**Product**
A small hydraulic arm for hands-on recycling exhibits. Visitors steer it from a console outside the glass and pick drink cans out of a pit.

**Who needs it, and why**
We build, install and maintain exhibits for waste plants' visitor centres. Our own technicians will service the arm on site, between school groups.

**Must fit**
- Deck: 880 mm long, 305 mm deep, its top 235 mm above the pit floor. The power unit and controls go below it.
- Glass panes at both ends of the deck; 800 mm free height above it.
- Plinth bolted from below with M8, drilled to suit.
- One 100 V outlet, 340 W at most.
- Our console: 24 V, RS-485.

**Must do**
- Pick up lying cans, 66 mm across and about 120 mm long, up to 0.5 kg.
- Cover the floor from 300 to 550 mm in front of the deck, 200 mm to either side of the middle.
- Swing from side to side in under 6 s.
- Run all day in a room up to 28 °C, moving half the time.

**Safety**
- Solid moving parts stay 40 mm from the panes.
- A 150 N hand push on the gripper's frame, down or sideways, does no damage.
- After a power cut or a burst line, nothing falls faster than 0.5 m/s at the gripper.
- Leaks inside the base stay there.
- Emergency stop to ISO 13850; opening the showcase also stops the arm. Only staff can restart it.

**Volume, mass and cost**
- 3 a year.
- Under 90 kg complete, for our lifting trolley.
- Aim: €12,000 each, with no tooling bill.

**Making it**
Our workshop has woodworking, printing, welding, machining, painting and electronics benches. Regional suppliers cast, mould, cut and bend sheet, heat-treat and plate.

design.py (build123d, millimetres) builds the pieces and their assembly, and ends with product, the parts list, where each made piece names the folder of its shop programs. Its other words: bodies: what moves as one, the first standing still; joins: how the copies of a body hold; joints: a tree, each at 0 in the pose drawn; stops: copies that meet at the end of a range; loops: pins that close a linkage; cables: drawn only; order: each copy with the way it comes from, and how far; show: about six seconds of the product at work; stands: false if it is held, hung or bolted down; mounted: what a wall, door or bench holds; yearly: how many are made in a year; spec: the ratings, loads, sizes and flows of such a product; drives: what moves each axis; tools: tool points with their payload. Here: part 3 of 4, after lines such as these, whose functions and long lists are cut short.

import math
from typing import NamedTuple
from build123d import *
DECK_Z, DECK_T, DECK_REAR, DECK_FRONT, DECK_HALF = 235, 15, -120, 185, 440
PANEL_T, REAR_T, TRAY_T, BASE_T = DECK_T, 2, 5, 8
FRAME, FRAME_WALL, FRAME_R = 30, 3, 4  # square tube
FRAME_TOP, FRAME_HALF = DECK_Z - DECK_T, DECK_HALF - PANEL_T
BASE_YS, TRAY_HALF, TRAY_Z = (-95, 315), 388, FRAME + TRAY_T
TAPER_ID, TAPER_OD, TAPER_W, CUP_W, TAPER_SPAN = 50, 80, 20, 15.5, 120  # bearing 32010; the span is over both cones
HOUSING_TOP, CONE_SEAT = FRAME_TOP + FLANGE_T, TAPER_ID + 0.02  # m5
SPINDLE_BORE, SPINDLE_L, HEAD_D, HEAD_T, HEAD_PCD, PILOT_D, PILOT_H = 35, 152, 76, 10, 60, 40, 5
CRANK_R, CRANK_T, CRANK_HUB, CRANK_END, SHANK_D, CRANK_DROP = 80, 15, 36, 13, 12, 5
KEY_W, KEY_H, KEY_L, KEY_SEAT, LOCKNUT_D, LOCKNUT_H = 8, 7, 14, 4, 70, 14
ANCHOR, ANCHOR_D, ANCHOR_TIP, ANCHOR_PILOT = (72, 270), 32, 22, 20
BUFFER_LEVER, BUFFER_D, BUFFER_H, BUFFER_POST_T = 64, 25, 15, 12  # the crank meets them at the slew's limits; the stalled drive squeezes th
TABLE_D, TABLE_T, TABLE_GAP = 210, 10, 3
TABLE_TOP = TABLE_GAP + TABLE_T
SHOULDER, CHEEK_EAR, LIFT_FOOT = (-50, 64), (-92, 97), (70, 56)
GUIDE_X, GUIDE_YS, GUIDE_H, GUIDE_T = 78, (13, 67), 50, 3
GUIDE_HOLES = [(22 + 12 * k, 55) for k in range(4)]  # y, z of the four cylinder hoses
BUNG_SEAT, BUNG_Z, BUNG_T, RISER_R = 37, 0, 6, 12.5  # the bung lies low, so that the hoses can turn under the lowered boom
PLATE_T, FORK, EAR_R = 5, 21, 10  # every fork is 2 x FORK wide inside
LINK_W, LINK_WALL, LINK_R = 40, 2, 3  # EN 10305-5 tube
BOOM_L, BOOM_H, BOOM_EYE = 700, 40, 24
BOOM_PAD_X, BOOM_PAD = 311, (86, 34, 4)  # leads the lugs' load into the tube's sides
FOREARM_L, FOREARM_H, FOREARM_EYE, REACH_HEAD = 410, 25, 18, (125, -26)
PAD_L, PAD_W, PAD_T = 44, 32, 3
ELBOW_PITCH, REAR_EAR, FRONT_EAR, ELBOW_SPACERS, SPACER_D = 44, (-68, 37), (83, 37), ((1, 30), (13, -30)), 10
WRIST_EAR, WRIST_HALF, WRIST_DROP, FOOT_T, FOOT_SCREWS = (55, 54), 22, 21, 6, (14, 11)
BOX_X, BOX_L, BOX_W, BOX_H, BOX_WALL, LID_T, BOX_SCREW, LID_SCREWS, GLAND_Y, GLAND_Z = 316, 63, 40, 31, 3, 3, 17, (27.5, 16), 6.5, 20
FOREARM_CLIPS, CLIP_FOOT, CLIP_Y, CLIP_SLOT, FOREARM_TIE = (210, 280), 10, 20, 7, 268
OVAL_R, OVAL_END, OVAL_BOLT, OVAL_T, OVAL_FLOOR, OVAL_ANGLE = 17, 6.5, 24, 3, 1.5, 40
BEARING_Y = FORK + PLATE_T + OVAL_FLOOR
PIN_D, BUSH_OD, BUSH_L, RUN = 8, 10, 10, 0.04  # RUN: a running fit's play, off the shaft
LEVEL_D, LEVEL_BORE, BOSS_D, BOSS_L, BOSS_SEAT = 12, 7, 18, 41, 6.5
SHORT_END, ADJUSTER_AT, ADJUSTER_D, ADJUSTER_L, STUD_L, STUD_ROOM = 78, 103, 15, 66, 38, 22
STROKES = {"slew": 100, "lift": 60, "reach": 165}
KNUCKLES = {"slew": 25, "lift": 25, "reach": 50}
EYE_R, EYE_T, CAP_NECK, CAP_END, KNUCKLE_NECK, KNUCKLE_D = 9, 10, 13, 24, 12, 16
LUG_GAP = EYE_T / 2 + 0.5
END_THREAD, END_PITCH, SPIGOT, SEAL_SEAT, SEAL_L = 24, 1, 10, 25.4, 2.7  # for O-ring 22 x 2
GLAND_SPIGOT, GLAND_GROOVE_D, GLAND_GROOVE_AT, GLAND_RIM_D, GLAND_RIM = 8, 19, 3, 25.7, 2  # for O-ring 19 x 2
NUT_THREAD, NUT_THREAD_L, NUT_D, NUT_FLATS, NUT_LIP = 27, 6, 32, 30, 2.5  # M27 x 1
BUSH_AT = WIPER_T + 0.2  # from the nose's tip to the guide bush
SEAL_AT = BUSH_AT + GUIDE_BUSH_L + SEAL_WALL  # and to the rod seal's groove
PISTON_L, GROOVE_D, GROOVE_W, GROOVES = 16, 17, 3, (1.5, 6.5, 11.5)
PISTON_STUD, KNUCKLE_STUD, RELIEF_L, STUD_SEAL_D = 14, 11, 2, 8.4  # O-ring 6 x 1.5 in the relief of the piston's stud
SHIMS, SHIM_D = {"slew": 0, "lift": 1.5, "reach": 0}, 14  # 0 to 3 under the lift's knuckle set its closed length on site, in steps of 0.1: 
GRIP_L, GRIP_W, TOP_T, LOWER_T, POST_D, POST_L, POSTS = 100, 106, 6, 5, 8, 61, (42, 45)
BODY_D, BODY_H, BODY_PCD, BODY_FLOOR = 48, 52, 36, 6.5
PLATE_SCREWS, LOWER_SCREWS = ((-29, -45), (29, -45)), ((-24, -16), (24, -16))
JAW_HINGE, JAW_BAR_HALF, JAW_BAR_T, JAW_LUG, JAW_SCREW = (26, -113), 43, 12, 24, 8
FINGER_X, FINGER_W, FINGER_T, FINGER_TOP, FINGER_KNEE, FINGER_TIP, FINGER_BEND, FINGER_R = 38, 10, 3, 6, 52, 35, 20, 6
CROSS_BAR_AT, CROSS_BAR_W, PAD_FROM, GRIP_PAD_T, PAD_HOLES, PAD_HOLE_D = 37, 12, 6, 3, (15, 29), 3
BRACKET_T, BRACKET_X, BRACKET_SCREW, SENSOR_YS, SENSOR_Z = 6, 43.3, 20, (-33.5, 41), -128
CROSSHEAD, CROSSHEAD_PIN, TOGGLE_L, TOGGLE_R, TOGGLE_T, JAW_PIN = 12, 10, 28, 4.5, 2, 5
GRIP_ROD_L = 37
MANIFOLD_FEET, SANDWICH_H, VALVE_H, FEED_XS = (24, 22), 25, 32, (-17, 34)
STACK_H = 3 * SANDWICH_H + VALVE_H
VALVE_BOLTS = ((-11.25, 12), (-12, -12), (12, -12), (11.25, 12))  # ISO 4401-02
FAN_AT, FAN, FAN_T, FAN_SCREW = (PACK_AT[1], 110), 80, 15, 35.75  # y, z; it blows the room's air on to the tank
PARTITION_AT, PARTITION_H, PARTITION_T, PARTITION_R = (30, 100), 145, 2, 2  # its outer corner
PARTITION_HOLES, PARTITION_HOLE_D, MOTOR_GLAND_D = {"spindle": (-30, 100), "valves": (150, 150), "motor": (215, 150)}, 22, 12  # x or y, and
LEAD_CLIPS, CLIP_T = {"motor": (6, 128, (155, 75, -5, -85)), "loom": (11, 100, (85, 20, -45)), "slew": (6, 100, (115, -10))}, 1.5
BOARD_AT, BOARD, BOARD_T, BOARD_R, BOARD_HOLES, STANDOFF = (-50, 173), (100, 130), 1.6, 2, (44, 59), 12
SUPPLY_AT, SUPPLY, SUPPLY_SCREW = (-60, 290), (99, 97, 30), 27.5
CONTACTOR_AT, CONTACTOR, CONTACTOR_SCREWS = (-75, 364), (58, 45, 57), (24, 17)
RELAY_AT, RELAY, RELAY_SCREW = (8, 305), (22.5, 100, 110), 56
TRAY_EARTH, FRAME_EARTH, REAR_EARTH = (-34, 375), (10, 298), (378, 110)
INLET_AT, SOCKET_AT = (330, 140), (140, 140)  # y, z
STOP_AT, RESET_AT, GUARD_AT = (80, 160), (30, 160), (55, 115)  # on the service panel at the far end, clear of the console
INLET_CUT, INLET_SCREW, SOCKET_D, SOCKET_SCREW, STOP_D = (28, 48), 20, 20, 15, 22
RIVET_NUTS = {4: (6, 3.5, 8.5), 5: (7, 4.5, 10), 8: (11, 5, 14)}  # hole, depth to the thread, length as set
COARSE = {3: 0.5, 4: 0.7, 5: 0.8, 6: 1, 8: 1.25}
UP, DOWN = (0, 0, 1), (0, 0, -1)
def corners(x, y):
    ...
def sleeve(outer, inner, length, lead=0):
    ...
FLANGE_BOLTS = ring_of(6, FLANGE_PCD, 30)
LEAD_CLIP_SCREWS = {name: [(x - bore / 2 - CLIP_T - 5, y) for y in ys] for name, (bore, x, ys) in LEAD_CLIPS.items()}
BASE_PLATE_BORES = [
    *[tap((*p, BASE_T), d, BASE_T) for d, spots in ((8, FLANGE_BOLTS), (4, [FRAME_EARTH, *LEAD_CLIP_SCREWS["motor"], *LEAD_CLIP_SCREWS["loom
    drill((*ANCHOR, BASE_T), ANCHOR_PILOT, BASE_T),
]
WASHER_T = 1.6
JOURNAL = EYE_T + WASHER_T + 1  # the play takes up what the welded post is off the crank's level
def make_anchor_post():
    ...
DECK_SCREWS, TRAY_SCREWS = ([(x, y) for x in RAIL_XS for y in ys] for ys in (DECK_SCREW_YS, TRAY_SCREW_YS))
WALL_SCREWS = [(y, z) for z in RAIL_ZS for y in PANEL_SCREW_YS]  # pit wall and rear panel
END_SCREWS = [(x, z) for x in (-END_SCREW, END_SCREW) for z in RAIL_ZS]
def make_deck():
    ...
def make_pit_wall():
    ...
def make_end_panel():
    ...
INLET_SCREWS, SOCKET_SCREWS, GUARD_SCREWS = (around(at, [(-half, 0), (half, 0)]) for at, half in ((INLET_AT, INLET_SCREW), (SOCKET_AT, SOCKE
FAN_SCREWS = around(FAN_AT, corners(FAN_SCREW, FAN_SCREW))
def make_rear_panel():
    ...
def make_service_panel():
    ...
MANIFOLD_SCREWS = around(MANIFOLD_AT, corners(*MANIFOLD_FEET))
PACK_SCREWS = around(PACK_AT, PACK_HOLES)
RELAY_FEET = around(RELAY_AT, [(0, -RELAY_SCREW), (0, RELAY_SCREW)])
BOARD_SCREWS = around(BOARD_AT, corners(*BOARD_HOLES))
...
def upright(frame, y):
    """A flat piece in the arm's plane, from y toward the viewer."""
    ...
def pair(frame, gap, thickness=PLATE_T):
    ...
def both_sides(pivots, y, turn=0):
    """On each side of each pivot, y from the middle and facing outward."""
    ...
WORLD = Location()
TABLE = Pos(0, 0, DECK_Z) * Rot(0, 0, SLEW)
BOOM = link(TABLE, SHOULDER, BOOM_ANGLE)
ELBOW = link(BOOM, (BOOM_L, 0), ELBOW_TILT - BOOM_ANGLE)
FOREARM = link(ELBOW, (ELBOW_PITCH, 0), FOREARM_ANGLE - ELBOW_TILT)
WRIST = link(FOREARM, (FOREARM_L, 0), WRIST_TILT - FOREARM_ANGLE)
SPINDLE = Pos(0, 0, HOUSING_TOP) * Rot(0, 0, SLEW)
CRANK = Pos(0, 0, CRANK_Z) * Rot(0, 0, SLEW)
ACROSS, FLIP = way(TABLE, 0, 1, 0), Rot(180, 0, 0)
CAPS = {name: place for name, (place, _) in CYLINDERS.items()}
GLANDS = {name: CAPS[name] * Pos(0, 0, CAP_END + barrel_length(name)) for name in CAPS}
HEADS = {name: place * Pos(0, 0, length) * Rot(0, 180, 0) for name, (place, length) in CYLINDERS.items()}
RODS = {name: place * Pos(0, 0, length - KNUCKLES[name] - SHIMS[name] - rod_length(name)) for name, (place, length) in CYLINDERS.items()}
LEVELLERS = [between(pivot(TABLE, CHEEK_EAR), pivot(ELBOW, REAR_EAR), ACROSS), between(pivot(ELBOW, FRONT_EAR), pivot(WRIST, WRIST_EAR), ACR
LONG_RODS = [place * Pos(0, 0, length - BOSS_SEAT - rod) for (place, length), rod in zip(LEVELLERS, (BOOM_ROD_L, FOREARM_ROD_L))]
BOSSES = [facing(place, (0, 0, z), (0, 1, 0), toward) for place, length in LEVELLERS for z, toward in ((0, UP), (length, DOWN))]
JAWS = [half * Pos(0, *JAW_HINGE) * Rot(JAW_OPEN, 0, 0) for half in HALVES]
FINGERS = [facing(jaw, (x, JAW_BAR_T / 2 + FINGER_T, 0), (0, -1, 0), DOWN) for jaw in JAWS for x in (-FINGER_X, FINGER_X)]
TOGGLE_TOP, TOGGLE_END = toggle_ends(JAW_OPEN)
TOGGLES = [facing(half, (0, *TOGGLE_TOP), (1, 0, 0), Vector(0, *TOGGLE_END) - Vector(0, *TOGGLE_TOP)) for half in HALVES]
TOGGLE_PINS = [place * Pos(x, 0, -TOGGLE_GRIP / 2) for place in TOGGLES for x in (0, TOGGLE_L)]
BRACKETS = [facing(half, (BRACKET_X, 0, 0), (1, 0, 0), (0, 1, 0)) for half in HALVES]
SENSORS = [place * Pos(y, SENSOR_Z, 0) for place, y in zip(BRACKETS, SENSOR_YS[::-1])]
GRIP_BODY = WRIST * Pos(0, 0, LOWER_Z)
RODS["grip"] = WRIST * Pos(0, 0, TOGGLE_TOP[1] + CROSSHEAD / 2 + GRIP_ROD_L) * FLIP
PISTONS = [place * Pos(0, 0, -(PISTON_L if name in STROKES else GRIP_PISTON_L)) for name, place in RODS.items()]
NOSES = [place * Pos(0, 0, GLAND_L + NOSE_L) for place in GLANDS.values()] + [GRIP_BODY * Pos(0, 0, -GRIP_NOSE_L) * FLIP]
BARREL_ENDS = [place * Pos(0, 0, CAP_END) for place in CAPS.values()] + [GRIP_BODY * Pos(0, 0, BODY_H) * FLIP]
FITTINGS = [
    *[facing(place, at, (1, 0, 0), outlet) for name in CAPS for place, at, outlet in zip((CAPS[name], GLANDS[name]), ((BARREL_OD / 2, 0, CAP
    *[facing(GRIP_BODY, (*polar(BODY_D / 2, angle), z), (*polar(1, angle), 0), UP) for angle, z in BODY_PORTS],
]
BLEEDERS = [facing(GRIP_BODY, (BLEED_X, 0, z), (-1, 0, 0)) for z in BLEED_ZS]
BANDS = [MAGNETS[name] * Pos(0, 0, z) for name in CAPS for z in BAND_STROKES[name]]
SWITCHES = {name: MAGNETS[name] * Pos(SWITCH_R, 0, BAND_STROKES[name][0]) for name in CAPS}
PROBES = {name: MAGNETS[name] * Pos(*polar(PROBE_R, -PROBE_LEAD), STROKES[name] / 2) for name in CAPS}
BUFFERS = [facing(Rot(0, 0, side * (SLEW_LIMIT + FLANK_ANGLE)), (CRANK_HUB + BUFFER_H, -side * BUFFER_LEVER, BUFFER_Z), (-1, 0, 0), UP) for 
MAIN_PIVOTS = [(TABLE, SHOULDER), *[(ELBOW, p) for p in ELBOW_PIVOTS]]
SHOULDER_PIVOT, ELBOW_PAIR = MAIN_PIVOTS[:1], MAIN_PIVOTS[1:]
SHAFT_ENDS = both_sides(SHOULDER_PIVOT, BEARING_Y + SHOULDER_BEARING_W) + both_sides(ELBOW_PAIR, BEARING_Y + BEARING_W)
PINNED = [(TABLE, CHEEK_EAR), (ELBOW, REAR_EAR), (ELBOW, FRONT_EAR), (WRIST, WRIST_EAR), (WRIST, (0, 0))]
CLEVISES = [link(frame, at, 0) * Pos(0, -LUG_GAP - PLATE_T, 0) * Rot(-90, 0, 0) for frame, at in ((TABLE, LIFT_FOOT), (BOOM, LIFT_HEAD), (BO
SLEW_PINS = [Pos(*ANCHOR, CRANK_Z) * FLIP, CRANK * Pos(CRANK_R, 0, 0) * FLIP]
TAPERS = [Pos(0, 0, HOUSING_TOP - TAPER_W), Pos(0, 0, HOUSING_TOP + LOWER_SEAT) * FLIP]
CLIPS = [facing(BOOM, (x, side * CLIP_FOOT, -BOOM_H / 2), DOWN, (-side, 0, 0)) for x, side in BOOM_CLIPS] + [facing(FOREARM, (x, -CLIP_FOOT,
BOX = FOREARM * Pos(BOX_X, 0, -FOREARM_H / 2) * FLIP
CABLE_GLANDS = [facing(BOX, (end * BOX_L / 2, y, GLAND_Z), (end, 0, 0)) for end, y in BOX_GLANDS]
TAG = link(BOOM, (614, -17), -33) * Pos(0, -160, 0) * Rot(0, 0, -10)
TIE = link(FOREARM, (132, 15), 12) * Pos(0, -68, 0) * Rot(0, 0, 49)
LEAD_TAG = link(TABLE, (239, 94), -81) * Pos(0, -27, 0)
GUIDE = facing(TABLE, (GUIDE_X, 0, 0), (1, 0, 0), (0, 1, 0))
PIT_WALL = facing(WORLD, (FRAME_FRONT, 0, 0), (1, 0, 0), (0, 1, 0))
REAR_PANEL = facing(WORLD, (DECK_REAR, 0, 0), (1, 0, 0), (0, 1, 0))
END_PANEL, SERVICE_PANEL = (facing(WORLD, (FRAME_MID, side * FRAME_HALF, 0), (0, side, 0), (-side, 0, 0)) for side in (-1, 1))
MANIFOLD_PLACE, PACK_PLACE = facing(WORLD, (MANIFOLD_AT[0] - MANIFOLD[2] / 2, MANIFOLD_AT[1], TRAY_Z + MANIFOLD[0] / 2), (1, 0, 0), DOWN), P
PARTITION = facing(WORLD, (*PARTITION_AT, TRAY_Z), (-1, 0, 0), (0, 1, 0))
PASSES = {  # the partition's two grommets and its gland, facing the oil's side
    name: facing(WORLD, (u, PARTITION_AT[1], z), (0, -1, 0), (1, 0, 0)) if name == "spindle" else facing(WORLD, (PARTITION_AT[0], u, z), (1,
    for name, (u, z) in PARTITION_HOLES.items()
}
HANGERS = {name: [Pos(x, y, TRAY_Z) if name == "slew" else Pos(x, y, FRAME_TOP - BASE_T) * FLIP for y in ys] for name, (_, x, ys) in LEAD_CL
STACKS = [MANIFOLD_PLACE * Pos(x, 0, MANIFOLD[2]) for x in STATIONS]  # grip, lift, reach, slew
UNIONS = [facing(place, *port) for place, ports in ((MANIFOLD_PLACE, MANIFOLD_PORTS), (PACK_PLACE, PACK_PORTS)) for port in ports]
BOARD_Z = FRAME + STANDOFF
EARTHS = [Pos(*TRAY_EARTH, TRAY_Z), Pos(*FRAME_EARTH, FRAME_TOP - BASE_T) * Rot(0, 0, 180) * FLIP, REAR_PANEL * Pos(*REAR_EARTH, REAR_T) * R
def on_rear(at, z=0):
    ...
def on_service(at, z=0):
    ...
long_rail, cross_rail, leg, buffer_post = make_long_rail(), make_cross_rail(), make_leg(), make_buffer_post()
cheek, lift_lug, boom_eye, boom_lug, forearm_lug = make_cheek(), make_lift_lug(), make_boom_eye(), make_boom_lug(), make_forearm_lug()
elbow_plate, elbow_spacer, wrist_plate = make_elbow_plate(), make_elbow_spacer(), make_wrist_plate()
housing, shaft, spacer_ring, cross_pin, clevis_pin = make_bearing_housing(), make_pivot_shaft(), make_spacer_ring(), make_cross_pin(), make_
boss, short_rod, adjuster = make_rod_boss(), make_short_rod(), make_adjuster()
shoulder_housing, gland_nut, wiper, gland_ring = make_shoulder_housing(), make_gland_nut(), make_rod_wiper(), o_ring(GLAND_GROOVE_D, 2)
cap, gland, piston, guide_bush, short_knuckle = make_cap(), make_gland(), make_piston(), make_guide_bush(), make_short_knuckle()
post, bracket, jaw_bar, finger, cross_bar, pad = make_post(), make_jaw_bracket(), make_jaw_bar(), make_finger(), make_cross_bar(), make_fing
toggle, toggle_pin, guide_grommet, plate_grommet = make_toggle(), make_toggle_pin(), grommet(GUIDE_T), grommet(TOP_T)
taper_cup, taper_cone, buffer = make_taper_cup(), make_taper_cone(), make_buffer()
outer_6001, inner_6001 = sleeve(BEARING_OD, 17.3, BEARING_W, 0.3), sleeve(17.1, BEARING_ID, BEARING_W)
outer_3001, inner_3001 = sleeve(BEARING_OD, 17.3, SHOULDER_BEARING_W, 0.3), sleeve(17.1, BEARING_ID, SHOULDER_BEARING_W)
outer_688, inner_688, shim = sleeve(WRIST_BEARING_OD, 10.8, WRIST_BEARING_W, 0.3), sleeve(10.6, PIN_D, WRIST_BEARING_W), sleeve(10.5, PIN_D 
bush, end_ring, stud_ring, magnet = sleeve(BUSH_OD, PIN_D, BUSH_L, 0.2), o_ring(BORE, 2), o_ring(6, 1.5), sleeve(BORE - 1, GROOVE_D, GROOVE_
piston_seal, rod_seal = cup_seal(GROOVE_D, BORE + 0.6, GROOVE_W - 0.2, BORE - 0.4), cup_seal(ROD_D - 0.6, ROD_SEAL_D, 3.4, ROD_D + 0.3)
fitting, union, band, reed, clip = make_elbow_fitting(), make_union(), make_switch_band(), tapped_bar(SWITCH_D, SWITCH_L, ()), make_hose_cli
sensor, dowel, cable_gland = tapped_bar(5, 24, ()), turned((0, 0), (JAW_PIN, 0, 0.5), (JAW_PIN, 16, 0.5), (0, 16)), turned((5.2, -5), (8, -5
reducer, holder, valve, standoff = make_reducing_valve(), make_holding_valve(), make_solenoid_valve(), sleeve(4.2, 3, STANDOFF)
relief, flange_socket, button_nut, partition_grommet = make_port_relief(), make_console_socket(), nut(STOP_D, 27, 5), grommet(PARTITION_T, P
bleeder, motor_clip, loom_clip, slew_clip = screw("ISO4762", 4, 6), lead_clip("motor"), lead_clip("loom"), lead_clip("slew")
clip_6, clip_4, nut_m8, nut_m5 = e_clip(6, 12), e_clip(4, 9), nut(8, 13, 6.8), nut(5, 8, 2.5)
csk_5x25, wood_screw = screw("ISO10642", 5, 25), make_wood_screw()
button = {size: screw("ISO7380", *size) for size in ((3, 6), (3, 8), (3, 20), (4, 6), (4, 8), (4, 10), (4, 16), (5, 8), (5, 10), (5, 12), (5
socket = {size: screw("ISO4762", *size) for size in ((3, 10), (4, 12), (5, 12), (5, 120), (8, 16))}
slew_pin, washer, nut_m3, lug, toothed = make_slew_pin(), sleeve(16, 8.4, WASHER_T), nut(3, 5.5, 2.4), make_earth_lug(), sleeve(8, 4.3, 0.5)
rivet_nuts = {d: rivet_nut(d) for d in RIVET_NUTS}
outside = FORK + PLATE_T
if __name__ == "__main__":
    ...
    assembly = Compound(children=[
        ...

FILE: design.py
        Pos(*ANCHOR, FRAME_TOP - BASE_T) * FLIP * make_anchor_post(),  # Anchor post-1
        *[place * Pos(0, 0, -BUFFER_POST_T) * buffer_post for place in BUFFERS],  # Buffer post
        Pos(0, 0, DECK_Z) * FLIP * make_deck(),  # Deck-1
        *[Pos(*p, FRAME_TOP - FRAME) * FLIP * wood_screw for p in DECK_SCREWS],  # Deck screw
        PIT_WALL * make_pit_wall(),  # Pit wall-1
        *[PIT_WALL * Pos(*p, PANEL_T) * csk_5x25 for p in WALL_SCREWS],  # Wall screw
        END_PANEL * make_end_panel(),  # End panel-1
        *[END_PANEL * Pos(*p, PANEL_T) * csk_5x25 for p in END_SCREWS],  # End screw
        REAR_PANEL * make_rear_panel(),  # Rear panel-1
        *[on_rear(p) * button[5, 12] for p in WALL_SCREWS],  # Rear screw
        SERVICE_PANEL * make_service_panel(),  # Service panel-1
        *[on_service(p) * button[5, 12] for p in END_SCREWS],  # Service screw
        on_rear(INLET_AT) * make_mains_inlet(),  # Mains inlet-1
        on_rear(SOCKET_AT) * flange_socket,  # Console socket-1
        on_service(GUARD_AT) * flange_socket,  # Guard socket-1
        *[place * button[3, 8] for place in [on_rear(p, 3) for p in INLET_SCREWS + SOCKET_SCREWS] + [on_service(p, 3) for p in GUARD_SCREWS]],  # Socket screw
        *[place * nut_m3 for place in [REAR_PANEL * Pos(*p, REAR_T) for p in INLET_SCREWS + SOCKET_SCREWS] + [on_service(p, -REAR_T) * FLIP for p in GUARD_SCREWS]],  # Socket nut
        on_service(STOP_AT) * make_stop_button(),  # Stop button-1
        on_service(RESET_AT) * make_reset_switch(),  # Reset switch-1
        *[on_service(p, -REAR_T) * FLIP * button_nut for p in (STOP_AT, RESET_AT)],  # Button nut
        REAR_PANEL * Pos(*FAN_AT, REAR_T) * make_fan(),  # Fan-1
        *[on_rear(p) * button[3, 20] for p in FAN_SCREWS],  # Fan screw
        *[REAR_PANEL * Pos(*p, REAR_T + FAN_T) * nut_m3 for p in FAN_SCREWS],  # Fan nut
        Pos(0, 0, FRAME) * make_tray(),  # Tray-1
        PARTITION * make_partition(),  # Partition-1
        *[PASSES[name] * partition_grommet for name in ("spindle", "valves")],  # Partition grommet
        PASSES["motor"] * make_motor_gland(),  # Motor gland-1
        PASSES["motor"] * Pos(0, 0, -PARTITION_T) * FLIP * nut(MOTOR_GLAND_D, 17, 5),  # Motor gland nut-1
        *[place * motor_clip for place in HANGERS["motor"]],  # Motor lead clip
        *[place * loom_clip for place in HANGERS["loom"]],  # Loom clip
        *[Pos(*p, FRAME_TOP - BASE_T - CLIP_T) * FLIP * button[4, 8] for p in LEAD_CLIP_SCREWS["motor"] + LEAD_CLIP_SCREWS["loom"]],  # Lead clip screw
        *[place * slew_clip for place in HANGERS["slew"]],  # Slew hose clip
        *[Pos(*p, TRAY_Z + CLIP_T) * button[4, 6] for p in LEAD_CLIP_SCREWS["slew"]],  # Slew clip screw
        *[Pos(*p, TRAY_Z) * button[5, 16] for p in TRAY_SCREWS],  # Tray screw
        PACK_PLACE * make_power_pack(),  # Power pack-1
        *[Pos(*p, TRAY_Z + 4) * button[5, 10] for p in PACK_SCREWS],  # Pack screw
        MANIFOLD_PLACE * make_manifold(),  # Manifold-1
        *[Pos(*p, FRAME) * FLIP * button[5, 16] for p in MANIFOLD_SCREWS],  # Manifold screw
        *[place * relief for place in STACKS],  # Port relief
        *[place * Pos(0, 0, SANDWICH_H) * holder for place in STACKS],  # Holding valve
        *[STACKS[k] * Pos(0, 0, 2 * SANDWICH_H) * reducer for k in (0, 2, 3)],  # Reducing valve
        STACKS[1] * Pos(0, 0, 2 * SANDWICH_H) * make_lift_reducer(),  # Lift reducer-1
        *[place * Pos(0, 0, 3 * SANDWICH_H) * valve for place in STACKS],  # Solenoid valve
        *[place * Pos(*p, STACK_H) * socket[5, 120] for place in STACKS for p in VALVE_BOLTS],  # Valve screw
        *[place * union for place in UNIONS],  # Union
        *[Pos(*p, FRAME) * standoff for p in BOARD_SCREWS],  # Standoff
        Pos(*BOARD_AT, BOARD_Z) * make_valve_board(),  # Valve board-1
        *[Pos(*p, BOARD_Z + BOARD_T) * button[3, 6] for p in BOARD_SCREWS],  # Board screw
        Pos(*SUPPLY_AT, TRAY_Z) * make_power_supply(),  # Power supply-1
        *[Pos(*p, FRAME) * FLIP * button[3, 8] for p in SUPPLY_SCREWS],  # Supply screw
        Pos(*CONTACTOR_AT, TRAY_Z) * make_contactor(),  # Contactor-1
        *[Pos(*p, TRAY_Z + 4) * button[4, 8] for p in CONTACTOR_FEET],  # Contactor screw
        Pos(*RELAY_AT, TRAY_Z) * make_safety_relay(),  # Safety relay-1
        *[Pos(*p, TRAY_Z + 4) * button[4, 10] for p in RELAY_FEET],  # Relay screw
        *[place * lug for place in EARTHS],  # Earth lug
        *[place * Pos(0, 0, 0.8) * toothed for place in EARTHS],  # Earth washer
        *[place * Pos(0, 0, 1.3) * button[4, 6] for place in EARTHS[:2]],  # Earth screw
        on_rear(REAR_EARTH) * button[4, 8],  # Earth bolt-1
        EARTHS[2] * Pos(0, 0, 1.3) * nut(4, 7, 3.2),  # Earth nut-1
        Pos(0, 0, HOUSING_TOP) * make_slew_housing(),  # Slew housing-1
        *[Pos(*p, HOUSING_TOP) * socket[8, 16] for p in FLANGE_BOLTS],  # Housing bolt
        *[place * taper_cup for place in TAPERS],  # Slew bearing cup
        *[place * taper_cone for place in TAPERS],  # Slew bearing cone
        *[place * buffer for place in BUFFERS],  # Buffer
        SPINDLE * make_spindle(),  # Spindle-1
        facing(SPINDLE, (TAPER_ID / 2 - KEY_SEAT, 0, KEY_Z), (1, 0, 0), UP) * make_key(),  # Key-1
        CRANK * make_crank(),  # Crank-1
        *[place * slew_pin for place in SLEW_PINS],  # Slew pin
        *[place * Pos(0, 0, CRANK_DROP + JOURNAL - WASHER_T) * washer for place in SLEW_PINS],  # Slew washer
        CRANK * Pos(0, 0, -LOCKNUT_H) * make_lock_nut(),  # Lock nut-1
        Pos(0, 0, DECK_Z) * make_dust_ring(),  # Dust ring-1
        TABLE * Pos(0, 0, TABLE_GAP) * make_turntable(),  # Turntable-1
        *[TABLE * Pos(*p, TABLE_TOP) * button[6, 16] for p in TABLE_BOLTS],  # Table bolt
        TABLE * Pos(0, 0, TABLE_TOP) * make_hose_collar(),  # Hose collar-1

        TABLE * Pos(0, 0, TABLE_TOP + BUNG_Z) * make_hose_bung(),  # Hose bung-1
        *[place * cheek for place in pair(TABLE, FORK)],  # Cheek
        *[place * lift_lug for place in pair(TABLE, LUG_GAP)],  # Lift lug
        GUIDE * make_hose_guide(),  # Hose guide-1
        *[GUIDE * Pos(*p, GUIDE_T) * guide_grommet for p in GUIDE_HOLES],  # Guide grommet
        BOOM * make_boom_tube(),  # Boom tube-1
        *[upright(place, 0) * boom_eye for place in (BOOM, link(BOOM, (BOOM_L, 0), 180))],  # Boom eye
        BOOM * Pos(BOOM_PAD_X, 0, -BOOM_H / 2 - BOOM_PAD[2]) * make_boom_pad(),  # Boom pad-1
        *[place * boom_lug for place in pair(BOOM, LUG_GAP)],  # Boom lug
        *[place * elbow_plate for place in pair(ELBOW, FORK)],  # Elbow plate
        *[upright(link(ELBOW, p, 0), 0) * elbow_spacer for p in ELBOW_SPACERS],  # Elbow spacer
        *[place * button[5, 12] for place in both_sides([(ELBOW, p) for p in ELBOW_SPACERS], outside)],  # Spacer screw
        *[place * shoulder_housing for place in both_sides(SHOULDER_PIVOT, outside, -OVAL_ANGLE)],  # Shoulder housing
        *[place * housing for place in both_sides(ELBOW_PAIR, outside, -OVAL_ANGLE)],  # Bearing housing
        *[place * Pos(x, 0, OVAL_T) * button[5, 8] for place in both_sides(MAIN_PIVOTS, outside, -OVAL_ANGLE) for x in (-OVAL_BOLT, OVAL_BOLT)],  # Housing screw
        *[place * outer_3001 for place in both_sides(SHOULDER_PIVOT, BEARING_Y)],  # Shoulder bearing outer
        *[place * inner_3001 for place in both_sides(SHOULDER_PIVOT, BEARING_Y)],  # Shoulder bearing inner
        *[place * outer_6001 for place in both_sides(ELBOW_PAIR, BEARING_Y)],  # Pivot bearing outer
        *[place * inner_6001 for place in both_sides(ELBOW_PAIR, BEARING_Y)],  # Pivot bearing inner
        *[place * spacer_ring for place in both_sides(MAIN_PIVOTS, LINK_W / 2)],  # Spacer ring
        upright(link(TABLE, SHOULDER, 0), 0) * make_shoulder_shaft(),  # Shoulder shaft-1
        *[upright(link(*place, 0), 0) * shaft for place in ELBOW_PAIR],  # Pivot shaft
        *[place * washer for place in SHAFT_ENDS],  # Shaft washer
        *[place * Pos(0, 0, WASHER_T) * button[8, 12] for place in SHAFT_ENDS],  # Shaft screw
        FOREARM * make_forearm_tube(),  # Forearm tube-1
        upright(FOREARM, 0) * make_elbow_eye(),  # Elbow eye-1
        upright(link(FOREARM, (FOREARM_L, 0), 180), 0) * make_wrist_eye(),  # Wrist eye-1
        FOREARM * Pos(REACH_HEAD[0], 0, -FOREARM_H / 2 - PAD_T) * make_forearm_pad(),  # Forearm pad-1
        *[place * forearm_lug for place in pair(FOREARM * Pos(REACH_HEAD[0], 0, 0), LUG_GAP)],  # Forearm lug
        BOX * make_junction_box(),  # Junction box-1
        BOX * Pos(0, 0, BOX_WALL) * make_terminal_strip(),  # Terminal strip-1
        *[BOX * Pos(x, 0, BOX_WALL + 3) * button[4, 16] for x in (-BOX_SCREW, BOX_SCREW)],  # Box screw
        BOX * Pos(0, 0, BOX_H) * make_box_lid(),  # Box lid-1
        *[BOX * Pos(*p, BOX_H + LID_T) * button[3, 8] for p in corners(*LID_SCREWS)],  # Lid screw
        *[place * cable_gland for place in CABLE_GLANDS],  # Cable gland
        *[place * rivet_nuts[4] for place in CLIPS + [BOX * Pos(x, 0, 0) for x in (-BOX_SCREW, BOX_SCREW)]],  # Arm rivet nut
        *[place * clip for place in CLIPS],  # Hose clip
        *[place * Pos(0, 0, 1.5) * button[4, 10] for place in CLIPS],  # Clip screw
        TAG * make_hose_tag(),  # Hose tag-1
        TIE * make_hose_tie(),  # Hose tie-1
        FOREARM * Pos(FOREARM_TIE, 0, 0) * make_forearm_tie(),  # Forearm tie-1
        LEAD_TAG * make_lead_tag(),  # Lead tag-1
        *[place * outer_688 for place in both_sides(PINNED[-1:], WRIST_GAP / 2)],  # Wrist bearing outer
        *[place * inner_688 for place in both_sides(PINNED[-1:], WRIST_GAP / 2)],  # Wrist bearing inner
        upright(WRIST, WRIST_GAP / 2) * make_wrist_sleeve(),  # Wrist sleeve-1
        upright(WRIST, WRIST_GAP / 2) * make_wrist_spacer(),  # Wrist spacer-1
        *[place * shim for place in both_sides(PINNED[-1:], LINK_W / 2)],  # Wrist shim
        *[upright(link(*place, 0), 0) * cross_pin for place in PINNED],  # Cross pin
        *[place * button[5, 8] for place in both_sides(PINNED[:3], CROSS_PIN_L / 2)],  # Pin screw
        *[place * button[5, 8] for place in both_sides(PINNED[3:], CROSS_PIN_L / 2)],  # Wrist screw
        *[place * boss for place in BOSSES],  # Rod boss
        *[place * Pos(0, 0, z) * bush for place in BOSSES for z in (-BOSS_L / 2, BOSS_L / 2 - BUSH_L)],  # Boss bush
        *[place * short_rod for place, _ in LEVELLERS],  # Short rod
        *[place * Pos(0, 0, SHORT_END) * nut_m8 for place, _ in LEVELLERS],  # Coarse nut
        *[place * Pos(0, 0, ADJUSTER_AT) * adjuster for place, _ in LEVELLERS],  # Adjuster
        *[place * FLIP * nut_m8 for place in LONG_RODS],  # Fine nut
        LONG_RODS[0] * make_boom_rod(),  # Boom rod-1
        LONG_RODS[1] * make_forearm_rod(),  # Forearm rod-1
        *[place * cap for place in CAPS.values()],  # Cap
        CAPS["slew"] * Pos(0, 0, CAP_END) * make_slew_barrel(),  # Slew barrel-1
        CAPS["lift"] * Pos(0, 0, CAP_END) * make_lift_barrel(),  # Lift barrel-1
        CAPS["reach"] * Pos(0, 0, CAP_END) * make_reach_barrel(),  # Reach barrel-1
        *[place * gland for place in GLANDS.values()],  # Gland
        *[place * gland_nut for place in GLANDS.values()],  # Gland nut
        *[place * Pos(0, 0, -GLAND_GROOVE_AT - SEAL_L / 2) * gland_ring for place in GLANDS.values()],  # Gland O-ring
        *[place * Pos(0, 0, SEAL_L / 2) * end_ring for place in BARREL_ENDS],  # O-ring
        *[place * Pos(0, 0, -BUSH_AT) * FLIP * guide_bush for place in NOSES],  # Guide bush
        *[place * wiper for place in NOSES],  # Rod wiper
        *[place * Pos(0, 0, -SEAL_AT) * FLIP * rod_seal for place in NOSES],  # Rod seal
        *[place * piston for place in PISTONS[:3]],  # Piston
        PISTONS[3] * make_grip_piston(),  # Grip piston-1
        *[place * Pos(0, 0, -RELIEF_L / 2) * stud_ring for place in RODS.values()],  # Stud O-ring
        *[place * seat * piston_seal for place in PISTONS for seat in (Pos(0, 0, GROOVES[0] + GROOVE_W) * FLIP, Pos(0, 0, GROOVES[2]))],  # Piston seal
        *[place * Pos(0, 0, GROOVES[1] + 0.1) * magnet for place in PISTONS[:3]],  # Magnet band
        RODS["slew"] * make_slew_rod(),  # Slew rod-1
        RODS["lift"] * make_lift_rod(),  # Lift rod-1
        RODS["reach"] * make_reach_rod(),  # Reach rod-1
        RODS["grip"] * make_grip_rod(),  # Grip rod-1
        HEADS["lift"] * Pos(0, 0, KNUCKLES["lift"]) * sleeve(SHIM_D, 8, SHIMS["lift"]),  # Lift shim-1
        *[HEADS[name] * short_knuckle for name in ("slew", "lift")],  # Short knuckle
        HEADS["reach"] * make_long_knuckle(),  # Long knuckle-1
        *[upright(eyes[name], BUSH_L / 2) * bush for name in CAPS for eyes in (CAPS, HEADS)],  # Eye bush
        *[place * clevis_pin for place in CLEVISES],  # Clevis pin
        *[place * Pos(0, 0, z + 0.05) * clip_6 for place, z in zip(SLEW_PINS + CLEVISES, [CRANK_DROP + JOURNAL] * 2 + [CLEVIS_GRIP] * 4)],  # Pin clip
        *[place * fitting for place in FITTINGS[:2] + FITTINGS[3:4] + FITTINGS[6:]],  # Elbow fitting
        *[place * fitting for place in FITTINGS[4:6]],  # Reach restrictor
        FITTINGS[2] * fitting,  # Restrictor elbow-1
        *[place * bleeder for place in BLEEDERS],  # Bleed screw
        *[place * band for place in BANDS],  # Switch band
        *[place * reed for place in SWITCHES.values()],  # Reed switch
        PROBES["slew"] * probe("slew"),  # Slew sensor-1
        PROBES["lift"] * probe("lift"),  # Lift sensor-1
        PROBES["reach"] * probe("reach"),  # Reach sensor-1
        *[place * wrist_plate for place in pair(WRIST, FORK)],  # Wrist plate
        WRIST * Pos(0, 0, -WRIST_DROP) * make_wrist_foot(),  # Wrist foot-1
        WRIST * Pos(0, 0, -WRIST_DROP - TOP_T) * make_top_plate(),  # Top plate-1
        *[WRIST * Pos(*p, -WRIST_DROP) * plate_grommet for p in GRIP_HOSES],  # Plate grommet
        *[WRIST * Pos(*p, -WRIST_DROP) * button[4, 16] for p in PLATE_SCREWS],  # Plate screw
        *[WRIST * Pos(*p, -WRIST_DROP - TOP_T) * FLIP * socket[5, 12] for p in corners(*FOOT_SCREWS)],  # Foot screw
        *[GRIP_BODY * Pos(*p, POST_L / 2) * post for p in corners(*POSTS)],  # Post
        *[WRIST * Pos(*p, z) * turn * socket[5, 12] for z, turn in ((-WRIST_DROP, WORLD), (BRACKET_TOP, FLIP)) for p in corners(*POSTS)],  # Post screw
        WRIST * Pos(0, 0, BRACKET_TOP) * make_lower_plate(),  # Lower plate-1
        *[GRIP_BODY * Pos(*p, 0) * button[4, 6] for p in LOWER_SCREWS],  # Lower plate screw
        GRIP_BODY * make_grip_body(),  # Grip body-1
        GRIP_BODY * Pos(0, 0, BODY_H) * make_grip_plug(),  # Grip plug-1
        *[WRIST * Pos(*p, BRACKET_TOP) * FLIP * socket[4, 12] for p in BODY_BOLTS],  # Body screw
        facing(WRIST, (-CROSSHEAD / 2, 0, TOGGLE_TOP[1]), (1, 0, 0), (0, 1, 0)) * make_crosshead(),  # Crosshead-1
        *[place * Pos(0, 0, z) * toggle for place in TOGGLES for z in (0.1 - TOGGLE_GRIP / 2, TOGGLE_GRIP / 2 - 0.1 - TOGGLE_T)],  # Toggle
        *[place * toggle_pin for place in TOGGLE_PINS],  # Toggle pin
        *[place * Pos(0, 0, TOGGLE_GRIP + 0.05) * Rot(0, 0, 130) * clip_4 for place in TOGGLE_PINS],  # Toggle clip
        *[place * bracket for place in BRACKETS],  # Jaw bracket
        *[GRIP_BODY * Pos(*p, 0) * socket[3, 10] for p in BRACKET_BOLTS],  # Bracket screw
        *[place * Pos(y, JAW_HINGE[1], BRACKET_T) * FLIP * dowel for place in BRACKETS for y in (-JAW_HINGE[0], JAW_HINGE[0])],  # Hinge pin
        *[place * Pos(0, 0, 12.5) * sensor for place in SENSORS],  # Jaw sensor
        *[place * Pos(0, 0, BRACKET_T) * nut_m5 for place in SENSORS],  # Sensor nut
        *[upright(jaw, JAW_BAR_T / 2) * jaw_bar for jaw in JAWS],  # Jaw bar
        *[place * finger for place in FINGERS],  # Finger
        *[place * Pos(JAW_SCREW, 0, 0) * FLIP * button[4, 10] for place in FINGERS],  # Finger screw
        *[upright(jaw * Pos(0, 0, -CROSS_BAR_AT), JAW_BAR_T / 2) * cross_bar for jaw in JAWS],  # Cross bar
        *[place * Pos(CROSS_BAR_AT, 0, 0) * FLIP * button[3, 6] for place in FINGERS],  # Cross bar screw
        *[place * FINGER_KNEE_AT * Pos(0, 0, FINGER_T) * pad for place in FINGERS],  # Finger pad
    ])


# ---- The product
def made(name, material, finish, bores=(), threads=()):
    listed = [{"male": False, "d": b.d, "pitch": b.pitch, "from": b.at, "to": Vector(b.at) + Vector(b.along) * b.depth} for b in bores if b.kind == "tap"] + list(threads)
    return {name: {"folder": name.lower().replace(" ", "_"), "material": material, "finish": finish, **({"threads": listed} if listed else {})}}


def bought(name, what, finish=None, grams=None, material=None, bores=(), threads=()):
    words = {"bought": what, "finish": finish, "grams": grams, "material": material, "threads": made(name, material, finish, bores, threads)[name].get("threads")}
    return {name: {key: value for key, value in words.items() if value}}


def thread(d, pitch, start, end, male=True):
    return {"male": male, "d": d, "pitch": pitch, "from": (0, 0, start), "to": (0, 0, end)}


def rivet_nut_piece(name, d, grams):
    hole, crumple, length = RIVET_NUTS[d]
    return bought(name, f"countersunk steel rivet nut M{d} for a {hole} mm hole", "zinc steel", grams, threads=[thread(d, COARSE[d], -crumple, -length, male=False)])


def spigot_thread(root, way):
    return thread(END_THREAD, END_PITCH, root + way * SEAL_L, root + way * (SPIGOT - 1.5))


def mouth_thread(end, way):
    return thread(END_THREAD, END_PITCH, end + way * SEAL_L, end + way * (SPIGOT - 1), male=False)


def barrel_threads(length):
    return [mouth_thread(0, 1), thread(NUT_THREAD, END_PITCH, length - NUT_STUD + RELIEF_L, length)]


def rod_threads(length):
    return [thread(8, COARSE[8], -RELIEF_L, -PISTON_STUD), thread(8, COARSE[8], length + RELIEF_L, length + KNUCKLE_STUD)]


def n(piece, *numbers):
    return [f"{piece}-{k}" for k in numbers]


def upto(piece, last, first=1):
    return n(piece, *range(first, last + 1))


WHITE, CREAM, GREEN, BROWN, GREY, DARK = "#eceef0 paint", "#eadfcb paint", "#5d7f4e paint", "#45362b paint", "#9b9ea3 paint", "#50545b paint"
S235, ALU, STAINLESS, FREE, BRONZE, C45 = "mild steel S235", "aluminium 6061-T6", "stainless steel 303", "free-cutting steel 11SMnPb30", "phosphor bronze", "steel C45"
S355, ALLOY = "structural steel S355", "alloy steel 42CrMo4"
PROBE = "magnetic cylinder position sensor for {} mm of stroke, repeats to 0.1 mm, 4 to 20 mA, 24 V 1 W"
PIECES = {
    **made("Long rail", S235, GREY),
    **made("Cross rail", S235, GREY),
    **made("Leg", S235, GREY),
    **made("Sump plate", S235, GREY),
    **made("Base plate", S355, GREY, BASE_PLATE_BORES),
    **made("Anchor post", S355, GREY),
    **made("Buffer post", S355, GREY, BUFFER_POST_BORES),
    **made("Deck", "plywood", CREAM),
    **made("Pit wall", "plywood", GREEN),
    **made("End panel", "plywood", BROWN),
    **made("Rear panel", S235, WHITE),
    **made("Service panel", S235, WHITE),
    **made("Tray", S235, "zinc steel", TRAY_BORES),
    **made("Partition", S235, "zinc steel"),
    **made("Valve board", "FR4", "green plastic"),
    **made("Slew housing", S235, "blackened steel", SLEW_HOUSING_BORES),
    **made("Spindle", C45, "blackened steel", SPINDLE_BORES, [thread(TAPER_ID, 1.5, THREAD_Z - 3, -SPINDLE_L)]),
    **made("Crank", S235, "zinc steel"),
    **made("Slew pin", ALLOY, "blackened steel"),
    **made("Dust ring", "felt", "dark grey felt"),
    **made("Turntable", S235, WHITE),
    **made("Hose collar", ALU, "black paint"),
    **made("Hose bung", "rubber NBR", "black rubber"),
    **made("Cheek", S235, WHITE, CHEEK_BORES),
    **made("Lift lug", S235, WHITE),
    **made("Hose guide", S235, WHITE),
    **made("Boom tube", S235, WHITE),
    **made("Boom eye", S235, WHITE),
    **made("Boom pad", S355, WHITE),
    **made("Boom lug", S235, WHITE),
    **made("Elbow plate", S235, WHITE, ELBOW_PLATE_BORES),
    **made("Elbow spacer", FREE, WHITE, ELBOW_SPACER_BORES),
    **made("Bearing housing", ALU, WHITE),
    **made("Shoulder housing", ALU, WHITE),
    **made("Spacer ring", STAINLESS, "stainless steel"),
    **made("Pivot shaft", ALLOY, "blackened steel", PIVOT_SHAFT_BORES),
    **made("Shoulder shaft", ALLOY, "blackened steel", SHOULDER_SHAFT_BORES),
    **made("Forearm tube", S235, WHITE),
    **made("Elbow eye", S235, WHITE),
    **made("Wrist eye", S235, WHITE),
    **made("Forearm pad", S355, WHITE),
    **made("Forearm lug", S235, WHITE),
    **made("Junction box", ALU, GREY, JUNCTION_BOX_BORES),
    **made("Box lid", ALU, GREY),
    **made("Wrist sleeve", ALU, "aluminium"),
    **made("Wrist spacer", STAINLESS, "stainless steel"),
    **made("Cross pin", STAINLESS, "stainless steel", CROSS_PIN_BORES),
    **made("Rod boss", S235, WHITE),
    **made("Short rod", S355, WHITE, SHORT_ROD_BORES),
    **made("Adjuster", ALLOY, WHITE, ADJUSTER_BORES, [thread(8, COARSE[8], -RELIEF_L, -STUD_L), thread(8, 1, ADJUSTER_L + RELIEF_L, ADJUSTER_L + STUD_L)]),
    **made("Boom rod", S355, WHITE, LONG_ROD_BORES),
    **made("Forearm rod", S355, WHITE, LONG_ROD_BORES),
    **made("Cap", FREE, WHITE, CAP_BORES, [spigot_thread(CAP_END, 1)]),
    **made("Gland", FREE, WHITE, GLAND_BORES),
    **made("Gland nut", FREE, WHITE, threads=[thread(NUT_THREAD, END_PITCH, -NUT_THREAD_L, 0, male=False)]),
    **{key: value for name in STROKES for key, value in made(f"{name.title()} barrel", "stainless steel 304", WHITE, threads=barrel_threads(barrel_length(name))).items()},
    **{key: value for name in STROKES for key, value in made(f"{name.title()} rod", C45, "chrome", threads=rod_threads(rod_length(name))).items()},
    **made("Grip rod", C45, "chrome", threads=rod_threads(GRIP_ROD_L)),
    **made("Guide bush", BRONZE, "bronze"),
    **made("Piston", BRONZE, "bronze", PISTON_BORES),
    **made("Grip piston", BRONZE, "bronze", GRIP_PISTON_BORES),
    **made("Short knuckle", FREE, WHITE, SHORT_KNUCKLE_BORES),
    **made("Long knuckle", FREE, WHITE, LONG_KNUCKLE_BORES),
    **made("Clevis pin", ALLOY, "zinc steel"),
    **made("Wrist plate", S235, WHITE),
    **made("Wrist foot", S235, WHITE, WRIST_FOOT_BORES),
    **made("Top plate", ALU, "aluminium", TOP_PLATE_BORES),
    **made("Lower plate", ALU, "aluminium", LOWER_PLATE_BORES),
    **made("Post", FREE, "blackened steel", POST_BORES),
    **made("Grip body", ALU, "#84898e anodised aluminium", GRIP_BODY_BORES, [mouth_thread(BODY_H, -1)]),
    **made("Grip plug", FREE, "blackened steel", threads=[spigot_thread(0, -1)]),
    **made("Crosshead", S235, "blackened steel", CROSSHEAD_BORES),
    **made("Toggle", S235, "blackened steel"),
    **made("Toggle pin", STAINLESS, "stainless steel"),
    **made("Jaw bracket", S235, DARK, JAW_BRACKET_BORES),
    **made("Jaw bar", S235, DARK, JAW_BAR_BORES),
    **made("Finger", ALLOY, DARK),
    **made("Cross bar", S235, DARK, CROSS_BAR_BORES),
    **made("Finger pad", "rubber NBR", "black rubber"),
    **bought(
        "Power pack", "hydraulic power pack 100 V 200 W, continuous duty, with thermal cut-out and 55 C oil thermostat, 0.8 L/min, relief valve 4.5 MPa, normally open unloading valve 24 V 8 W, "
        "10 um return filter, gauge, 1.2 L tank with sight glass", "#3c5a78 paint", 7000, bores=port_bores(PACK_PORTS),
    ),
    **bought("Fan", "fan 80 x 80 x 15, 24 V 2 W", "black plastic", 60),
    **bought("Manifold", "bar manifold, four stations ISO 4401-02, ports G1/8", "aluminium", 1450, bores=MANIFOLD_BORES),
    **bought("Reducing valve", "sandwich pressure-reducing valve in line P, with gauge test point, ISO 4401-02", "zinc steel", 400),
    **bought("Lift reducer", "sandwich pressure-reducing valve in line B, with return check and gauge test point, ISO 4401-02", "zinc steel", 400),
    **bought("Port relief", "sandwich double relief valve, A and B to tank, ISO 4401-02", "zinc steel", 400),
    **bought("Holding valve", "sandwich double pilot-operated check valve with throttles ISO 4401-02", "blackened steel", 450),
    **bought("Solenoid valve", "4/3 solenoid valve ISO 4401-02, A and B to tank in the middle, two coils 24 V 8 W", "black plastic", 700),
    **bought("Union", "straight hose union G1/8 for 6 mm nylon hose", "brass", 14, threads=[thread(*G_EIGHTH, 0, -7)]),
    **bought("Elbow fitting", "swivel elbow M6 taper for 6 mm nylon hose", WHITE, 9, threads=[thread(6, 1, 0, -5)]),
    **bought("Restrictor elbow", "swivel elbow M6 taper for 6 mm nylon hose, with a 0.5 mm orifice", WHITE, 9, threads=[thread(6, 1, 0, -5)]),
    **bought("Reach restrictor", "swivel elbow M6 taper for 6 mm nylon hose, with a 1 mm orifice", WHITE, 9, threads=[thread(6, 1, 0, -5)]),
    **bought("Bleed screw", "bleed screw M4 x 6 with captive seal", "zinc steel", 1.5, threads=[thread(4, COARSE[4], 0, -6)]),
    **bought("Power supply", "enclosed power supply 100 V to 24 V 3.2 A", "aluminium", 300, bores=POWER_SUPPLY_BORES),
    **bought("Contactor", "mini contactor 9 A, coil 24 V 3 W", "light grey plastic", 180),
    **bought("Safety relay", "two-channel safety relay 24 V 2 W with monitored manual reset, contacts 6 A, on panel feet", "yellow plastic", 200),
    **bought("Mains inlet", "IEC C14 inlet with two-pole switch and 6.3 A slow fuse", "black plastic", 35),
    **bought("Console socket", "keyed 8-pole flange socket 24 V 3 A", "chrome", 25),
    **bought("Guard socket", "keyed 4-pole flange socket 24 V 3 A", "chrome", 25),
    **bought("Stop button", "emergency stop button 22 mm, two break contacts 24 V 6 A", "red plastic", 50, threads=[thread(STOP_D, 1, 0, -14)]),
    **bought("Reset switch", "key switch 22 mm, spring return, one make contact 24 V 6 A", "black plastic", 60, threads=[thread(STOP_D, 1, 0, -14)]),
    **bought("Button nut", "panel nut M22 x 1", "black plastic", 3, threads=[thread(STOP_D, 1, 0, 5, male=False)]),
    **bought("Earth lug", "ring terminal M4", "brass", 1),
    **bought("Earth washer", "toothed lock washer DIN 6797 A 4.3", "zinc steel", 0.2),
    **bought("Guide grommet", "rubber grommet 6 for an 8 mm hole in a 3 mm wall", "light grey rubber", 0.2, "rubber NBR"),
    **bought("Plate grommet", "rubber grommet 6 for an 8 mm hole in a 6 mm wall", "black rubber", 0.3, "rubber NBR"),
    **bought("Partition grommet", "rubber grommet 18 for a 22 mm hole in a 2 mm wall", "black rubber", 1, "rubber NBR"),

    **bought("Terminal strip", "terminal strip 6-way 24 V", "white plastic", 12),
    **bought("Cable gland", "cable gland M8", "light grey plastic", 2, threads=[thread(8, COARSE[8], 0, -5)]),
    **bought("Reed switch", "cylinder reed switch 24 V 50 mA", "black plastic", 4),
    **{key: value for name, travel in STROKES.items() for key, value in bought(f"{name.title()} sensor", PROBE.format(travel), "black plastic", probe_length(name) // 10).items()},
    **bought("Switch band", "nylon band clip for a position sensor and a reed switch on a 28 mm barrel", "white plastic", 2),
    **bought("Lift shim", "pack of shim rings DIN 988 8 x 14, 1.5 thick in all", "steel", 1.2),
    **bought("Motor gland", "GLAND M12", "black plastic"),
    **bought("Motor gland nut", "polyamide lock nut M12 x 1.5", "black plastic", 1, threads=[thread(MOTOR_GLAND_D, 1.5, 0, 5, male=False)]),
    **bought("Motor lead clip", "nylon P-clip 6", "black plastic", 1),
    **bought("Loom clip", "nylon P-clip 11", "black plastic", 1.5),
    **bought("Slew hose clip", "nylon P-clip 6", "black plastic", 1),
    **bought("Forearm tie", "nylon cable tie 3 mm", "white plastic", 0.5),
    **bought("Jaw sensor", "inductive proximity sensor M5 x 0.5, 24 V", "black plastic", 4, threads=[thread(5, 0.5, -12, 12)]),
    **bought("Hose clip", "nylon P-clip 7 x 17", "black plastic", 2),
    **bought("Hose tag", "red marker tape", "red plastic", 1),
    **bought("Hose tie", "nylon cable tie 3 mm", "black plastic", 0.3),
    **bought("Lead tag", "black marker tape", "black plastic", 0.3),
    **bought("Slew bearing cup", "taper roller bearing 32010 50 x 80 x 20", "steel", 120),
    **bought("Slew bearing cone", "taper roller bearing 32010 50 x 80 x 20", "steel", 250),
    **bought("Lock nut", "self-locking bearing nut KMK 10, M50 x 1.5", "blackened steel", 170, threads=[thread(TAPER_ID, 1.5, 0, LOCKNUT_H, male=False)]),
    **bought("Key", "parallel key DIN 6885 B 8 x 7 x 14", "steel", 6),
    **bought("Buffer", "rubber buffer 25 x 15, 55 Shore A, on a steel disc with an M6 x 10 stud", "black rubber", 16, "rubber NBR", threads=[thread(6, 1, 0, -10)]),
    **bought("Shoulder bearing outer", "sealed double-row angular contact ball bearing 3001-2RS 12 x 28 x 12", "black plastic", 22),
    **bought("Shoulder bearing inner", "sealed double-row angular contact ball bearing 3001-2RS 12 x 28 x 12", "steel", 10),
    **bought("Pivot bearing outer", "BEARING 6001", "black plastic"),
    **bought("Pivot bearing inner", "BEARING 6001"),
    **bought("Wrist bearing outer", "BEARING 688"),
    **bought("Wrist bearing inner", "BEARING 688"),
    **bought("Wrist shim", "bearing shim ring 8 x 10.5 x 0.8", "steel", 0.3),
    **bought("Boss bush", "sintered bronze bush 8 x 10 x 10", "bronze", 2, "sintered bronze"),
    **bought("Eye bush", "PTFE-lined wrapped bronze bush ISO 3547 8 x 10 x 10, runs without grease", "bronze", 2.5, BRONZE),
    **bought("O-ring", "ORING 22x2", material="rubber NBR"),
    **bought("Stud O-ring", "ORING 6x1.5", material="rubber NBR"),
    **bought("Gland O-ring", "ORING 19x2", material="rubber NBR"),
    **bought("Rod wiper", "steel-cased rod wiper 10 x 16 x 3/4.5 NBR", "black rubber", 1.5, "rubber NBR"),
    **bought("Piston seal", "U-cup piston seal 22 x 17 x 2.8 NBR", "black rubber", 0.5, "rubber NBR"),
    **bought("Rod seal", "U-cup rod seal 10 x 14 x 3.4 NBR", "black rubber", 0.3, "rubber NBR"),
    **bought("Magnet band", "split rubber magnet ring 21 x 17 x 2.8", "dark grey rubber", 1, "rubber NBR"),
    **bought("Standoff", "STANDOFF M3x12"),
    **bought("Slew washer", "ISO7089 M8"),
    **bought("Shaft washer", "ISO7089 M8", "stainless steel"),
    **bought("Socket nut", "ISO4032 M3"),
    **bought("Fan nut", "ISO4032 M3"),
    **bought("Earth nut", "ISO4032 M4"),
    **bought("Earth bolt", "ISO7380 M4x8"),
    **rivet_nut_piece("Plinth rivet nut", 8, 5),
    **rivet_nut_piece("Tray rivet nut", 5, 1.5),
    **rivet_nut_piece("Rear rivet nut", 5, 1.5),
    **rivet_nut_piece("Wall rivet nut", 5, 1.5),
    **rivet_nut_piece("End rivet nut", 5, 1.5),
    **rivet_nut_piece("Arm rivet nut", 4, 1),
    **bought("Hinge pin", "ISO2338 5x16"),
    **bought("Pin clip", "DIN6799 6"),
    **bought("Toggle clip", "DIN6799 4"),
    **bought("Coarse nut", "ISO4032 M8", WHITE),
    **bought("Fine nut", "ISO4032 M8x1", WHITE),
    **bought("Sensor nut", "ISO4035 M5x0.5"),
    **bought("Deck screw", "WOOD 4x40"),
    **bought("Wall screw", "ISO10642 M5x25", GREEN),
    **bought("End screw", "ISO10642 M5x25", BROWN),
    **bought("Rear screw", "ISO7380 M5x12"),
    **bought("Service screw", "ISO7380 M5x12"),
    **bought("Fan screw", "ISO7380 M3x20"),
    **bought("Socket screw", "ISO7380 M3x8"),
    **bought("Tray screw", "ISO7380 M5x16"),
    **bought("Pack screw", "ISO7380 M5x10"),
    **bought("Manifold screw", "ISO7380 M5x16"),
    **bought("Valve screw", "ISO4762 M5x120"),
    **bought("Board screw", "ISO7380 M3x6"),
    **bought("Supply screw", "ISO7380 M3x8"),
    **bought("Contactor screw", "ISO7380 M4x8"),
    **bought("Relay screw", "ISO7380 M4x10"),
    **bought("Earth screw", "ISO7380 M4x6"),
    **bought("Housing bolt", "ISO4762 M8x16"),
    **bought("Table bolt", "ISO7380 M6x16", WHITE),
    **bought("Spacer screw", "ISO7380 M5x12", WHITE),
    **bought("Housing screw", "ISO7380 M5x8", WHITE),
    **bought("Shaft screw", "ISO7380 M8x12", "stainless steel"),
    **bought("Box screw", "ISO7380 M4x16"),
    **bought("Lid screw", "ISO7380 M3x8"),
    **bought("Clip screw", "ISO7380 M4x10", "blackened steel"),
    **bought("Pin screw", "ISO7380 M5x8", WHITE),
    **bought("Wrist screw", "ISO7380 M5x8", "blackened steel"),
    **bought("Foot screw", "ISO4762 M5x12"),
    **bought("Post screw", "ISO4762 M5x12", "blackened steel"),
    **bought("Plate screw", "ISO7380 M4x16", "blackened steel"),
    **bought("Lower plate screw", "ISO7380 M4x6", "blackened steel"),
    **bought("Lead clip screw", "ISO7380 M4x8"),
    **bought("Slew clip screw", "ISO7380 M4x6"),
    **bought("Body screw", "ISO4762 M4x12"),
    **bought("Bracket screw", "ISO4762 M3x10"),
    **bought("Finger screw", "ISO7380 M4x10", "blackened steel"),
    **bought("Cross bar screw", "ISO7380 M3x6", "blackened steel"),
}


def two(piece, k):
    """The k-th pair of copies."""
    return n(piece, 2 * k - 1, 2 * k)


def two_of(copies, k):
    return copies[2 * k - 2 : 2 * k]


def bearing_seats(k):
    return two_of(HOUSING_COPIES, k) + upto("Housing screw", 4 * k, 4 * k - 3) + two_of(OUTER_COPIES, k)


def shaft_set(k):
    return [SHAFT_COPIES[k - 1], *two_of(INNER_COPIES, k), *two("Spacer ring", k), *two("Shaft washer", k), *two("Shaft screw", k)]


def nose_set(k):
    return [f"Guide bush-{k}", f"Rod seal-{k}", f"Rod wiper-{k}"]


def barrel_set(k, name):
    ends = [f"Cap-{k}", f"O-ring-{k}", f"Eye bush-{2 * k - 1}", f"Gland-{k}", f"Gland O-ring-{k}", f"Gland nut-{k}", *nose_set(k)]
    return [f"{name.title()} barrel-1", *ends, *two_of(FITTING_COPIES, k), *two("Switch band", k), f"Reed switch-{k}", f"{name.title()} sensor-1"]


def shim_set(name):
    return [f"{name.title()} shim-1"] if SHIMS[name] else []


def ram_set(k, name):
    head = [KNUCKLE_COPIES[k - 1], f"Eye bush-{2 * k}", f"Magnet band-{k}", *shim_set(name)] if name in STROKES else ["Crosshead-1"]
    return [f"{name.title()} rod-1", PISTON_COPIES[k - 1], f"Stud O-ring-{k}", *two("Piston seal", k), *head]


def leveller_set(k):
    return [LONG_ROD_COPIES[k - 1], f"Short rod-{k}", f"Adjuster-{k}", f"Coarse nut-{k}", f"Fine nut-{k}", *two("Rod boss", k), *upto("Boss bush", 4 * k, 4 * k - 3)]


KNUCKLE_COPIES, LONG_ROD_COPIES = ["Short knuckle-1", "Short knuckle-2", "Long knuckle-1"], ["Boom rod-1", "Forearm rod-1"]
PISTON_COPIES, PROBE_COPIES = [*upto("Piston", 3), "Grip piston-1"], [f"{name.title()} sensor-1" for name in STROKES]
HOUSING_COPIES, SHAFT_COPIES = upto("Shoulder housing", 2) + upto("Bearing housing", 4), ["Shoulder shaft-1", *upto("Pivot shaft", 2)]
OUTER_COPIES, INNER_COPIES = (upto(f"Shoulder bearing {ring}", 2) + upto(f"Pivot bearing {ring}", 4) for ring in ("outer", "inner"))
FITTING_COPIES = [*upto("Elbow fitting", 2), "Restrictor elbow-1", "Elbow fitting-3", *upto("Reach restrictor", 2), *upto("Elbow fitting", 5, 4)]
NUMBERED, SIDES = list(enumerate(STROKES, 1)), list(enumerate(("near", "far"), 1))
BODIES = {
    "base": ["Base plate-1"],
    "turntable": [
        "Turntable-1", "Spindle-1", "Key-1", "Crank-1", "Slew pin-2", "Slew washer-2", "Lock nut-1", "Hose collar-1", "Hose bung-1", "Hose guide-1", "Cross pin-1", "Clevis pin-1", *n("Pin clip", 2, 3),
        *two("Slew bearing cone", 1), *upto("Table bolt", 6), *two("Cheek", 1), *two("Lift lug", 1), *two("Pin screw", 1), *bearing_seats(1), *upto("Guide grommet", 4), "Lead tag-1",
    ],
    "boom": ["Boom tube-1", "Boom pad-1", "Hose tag-1", *upto("Arm rivet nut", 5), *two("Boom eye", 1), *two("Boom lug", 1), *shaft_set(1), *shaft_set(2), *n("Clevis pin", 2, 3), *n("Pin clip", 4, 5), *upto("Hose clip", 5), *upto("Clip screw", 5)],
    "elbow plates": [*two("Elbow plate", 1), *two("Elbow spacer", 1), *upto("Spacer screw", 4), *bearing_seats(2), *bearing_seats(3), *n("Cross pin", 2, 3), *upto("Pin screw", 6, 3)],
    "forearm": [
        "Forearm tube-1", "Elbow eye-1", "Wrist eye-1", "Forearm pad-1", "Wrist sleeve-1", "Junction box-1", "Terminal strip-1", "Box lid-1", "Clevis pin-4", "Pin clip-6", *two("Forearm lug", 1),
        *shaft_set(3), *two("Wrist bearing outer", 1), *two("Box screw", 1), *upto("Lid screw", 4), *upto("Cable gland", 3), *upto("Arm rivet nut", 9, 6), *n("Hose clip", 6, 7), *n("Clip screw", 6, 7), "Hose tie-1", "Forearm tie-1",
    ],
    "gripper": [
        "Wrist foot-1", "Top plate-1", "Lower plate-1", "Grip body-1", "Grip plug-1", "O-ring-4", *nose_set(4), *two("Bleed screw", 1), *two("Plate screw", 1), *two("Wrist plate", 1), *two("Wrist bearing inner", 1), *two("Wrist shim", 1),
        "Wrist spacer-1", *n("Cross pin", 4, 5), *upto("Wrist screw", 4), *upto("Foot screw", 4), *upto("Post", 4), *upto("Post screw", 8), *upto("Body screw", 4), *two_of(FITTING_COPIES, 4),
        *two("Jaw bracket", 1), *upto("Bracket screw", 4), *upto("Hinge pin", 4), *two("Jaw sensor", 1), *two("Sensor nut", 1), *two("Plate grommet", 1), *two("Lower plate screw", 1),
    ],
    "boom rod": leveller_set(1),
    "forearm rod": leveller_set(2),
    **{f"{name} barrel": barrel_set(k, name) for k, name in NUMBERED},
    **{f"{name} ram": ram_set(k, name) for k, name in [*NUMBERED, (4, "grip")]},
    **{f"{side} jaw": [f"Jaw bar-{k}", f"Cross bar-{k}", *two("Finger", k), *two("Finger screw", k), *two("Cross bar screw", k), *two("Finger pad", k)] for k, side in SIDES},
    **{f"{side} toggle": two("Toggle", k) + two("Toggle pin", k) + two("Toggle clip", k) for k, side in SIDES},
}


def joined(how, firsts, seconds):
    """Each of the firsts to its second, or all of them to the only one."""
    return [[a, b, how] for a, b in zip(firsts, seconds * len(firsts) if len(seconds) == 1 else seconds)]


def doubled(copies):
    return [copy for copy in copies for _ in range(2)]


JOINS = [
    # MIG welds on the frame, TIG on the arm; the beads are left off
    # Every screw on a moving link, and both studs of each piston rod, go in with medium threadlocker that is not listed as glue
    *joined("weld", upto("Cross rail", 4) * 2, doubled(n("Long rail", 1, 3, 2, 4))),
    *joined("weld", upto("Leg", 4) * 2, doubled(upto("Long rail", 4))),
    *joined("weld", ["Long rail-3", "Long rail-4", "Anchor post-1", *two("Buffer post", 1)], ["Base plate-1"]),
    *joined("weld", two("Long rail", 1) + two("Cross rail", 1), ["Sump plate-1"]),  # oil-tight all round
    ["Partition-1", "Tray-1", "weld"],  # oil-tight along its foot
    *joined("weld", [*two("Cheek", 1), *two("Lift lug", 1), "Hose guide-1"], ["Turntable-1"]),
    *joined("weld", [*two("Boom eye", 1), "Boom pad-1"], ["Boom tube-1"]),
    *joined("weld", two("Boom lug", 1), ["Boom pad-1"]),
    *joined("weld", ["Elbow eye-1", "Wrist eye-1", "Forearm pad-1"], ["Forearm tube-1"]),
    *joined("weld", two("Forearm lug", 1), ["Forearm pad-1"]),
    *joined("weld", two("Wrist plate", 1), ["Wrist foot-1"]),
    *joined("weld", upto("Rod boss", 4), ["Short rod-1", "Boom rod-1", "Short rod-2", "Forearm rod-1"]),
    *joined("press", upto("Standoff", 4), ["Tray-1"]),
    *joined("press", two("Slew bearing cup", 1), ["Slew housing-1"]),
    *joined("press", two("Slew bearing cone", 1), ["Spindle-1"]),
    *joined("press", two("Slew pin", 1), ["Anchor post-1", "Crank-1"]),
    ["Hose collar-1", "Turntable-1", "press"],
    ["Hose bung-1", "Hose collar-1", "press"],
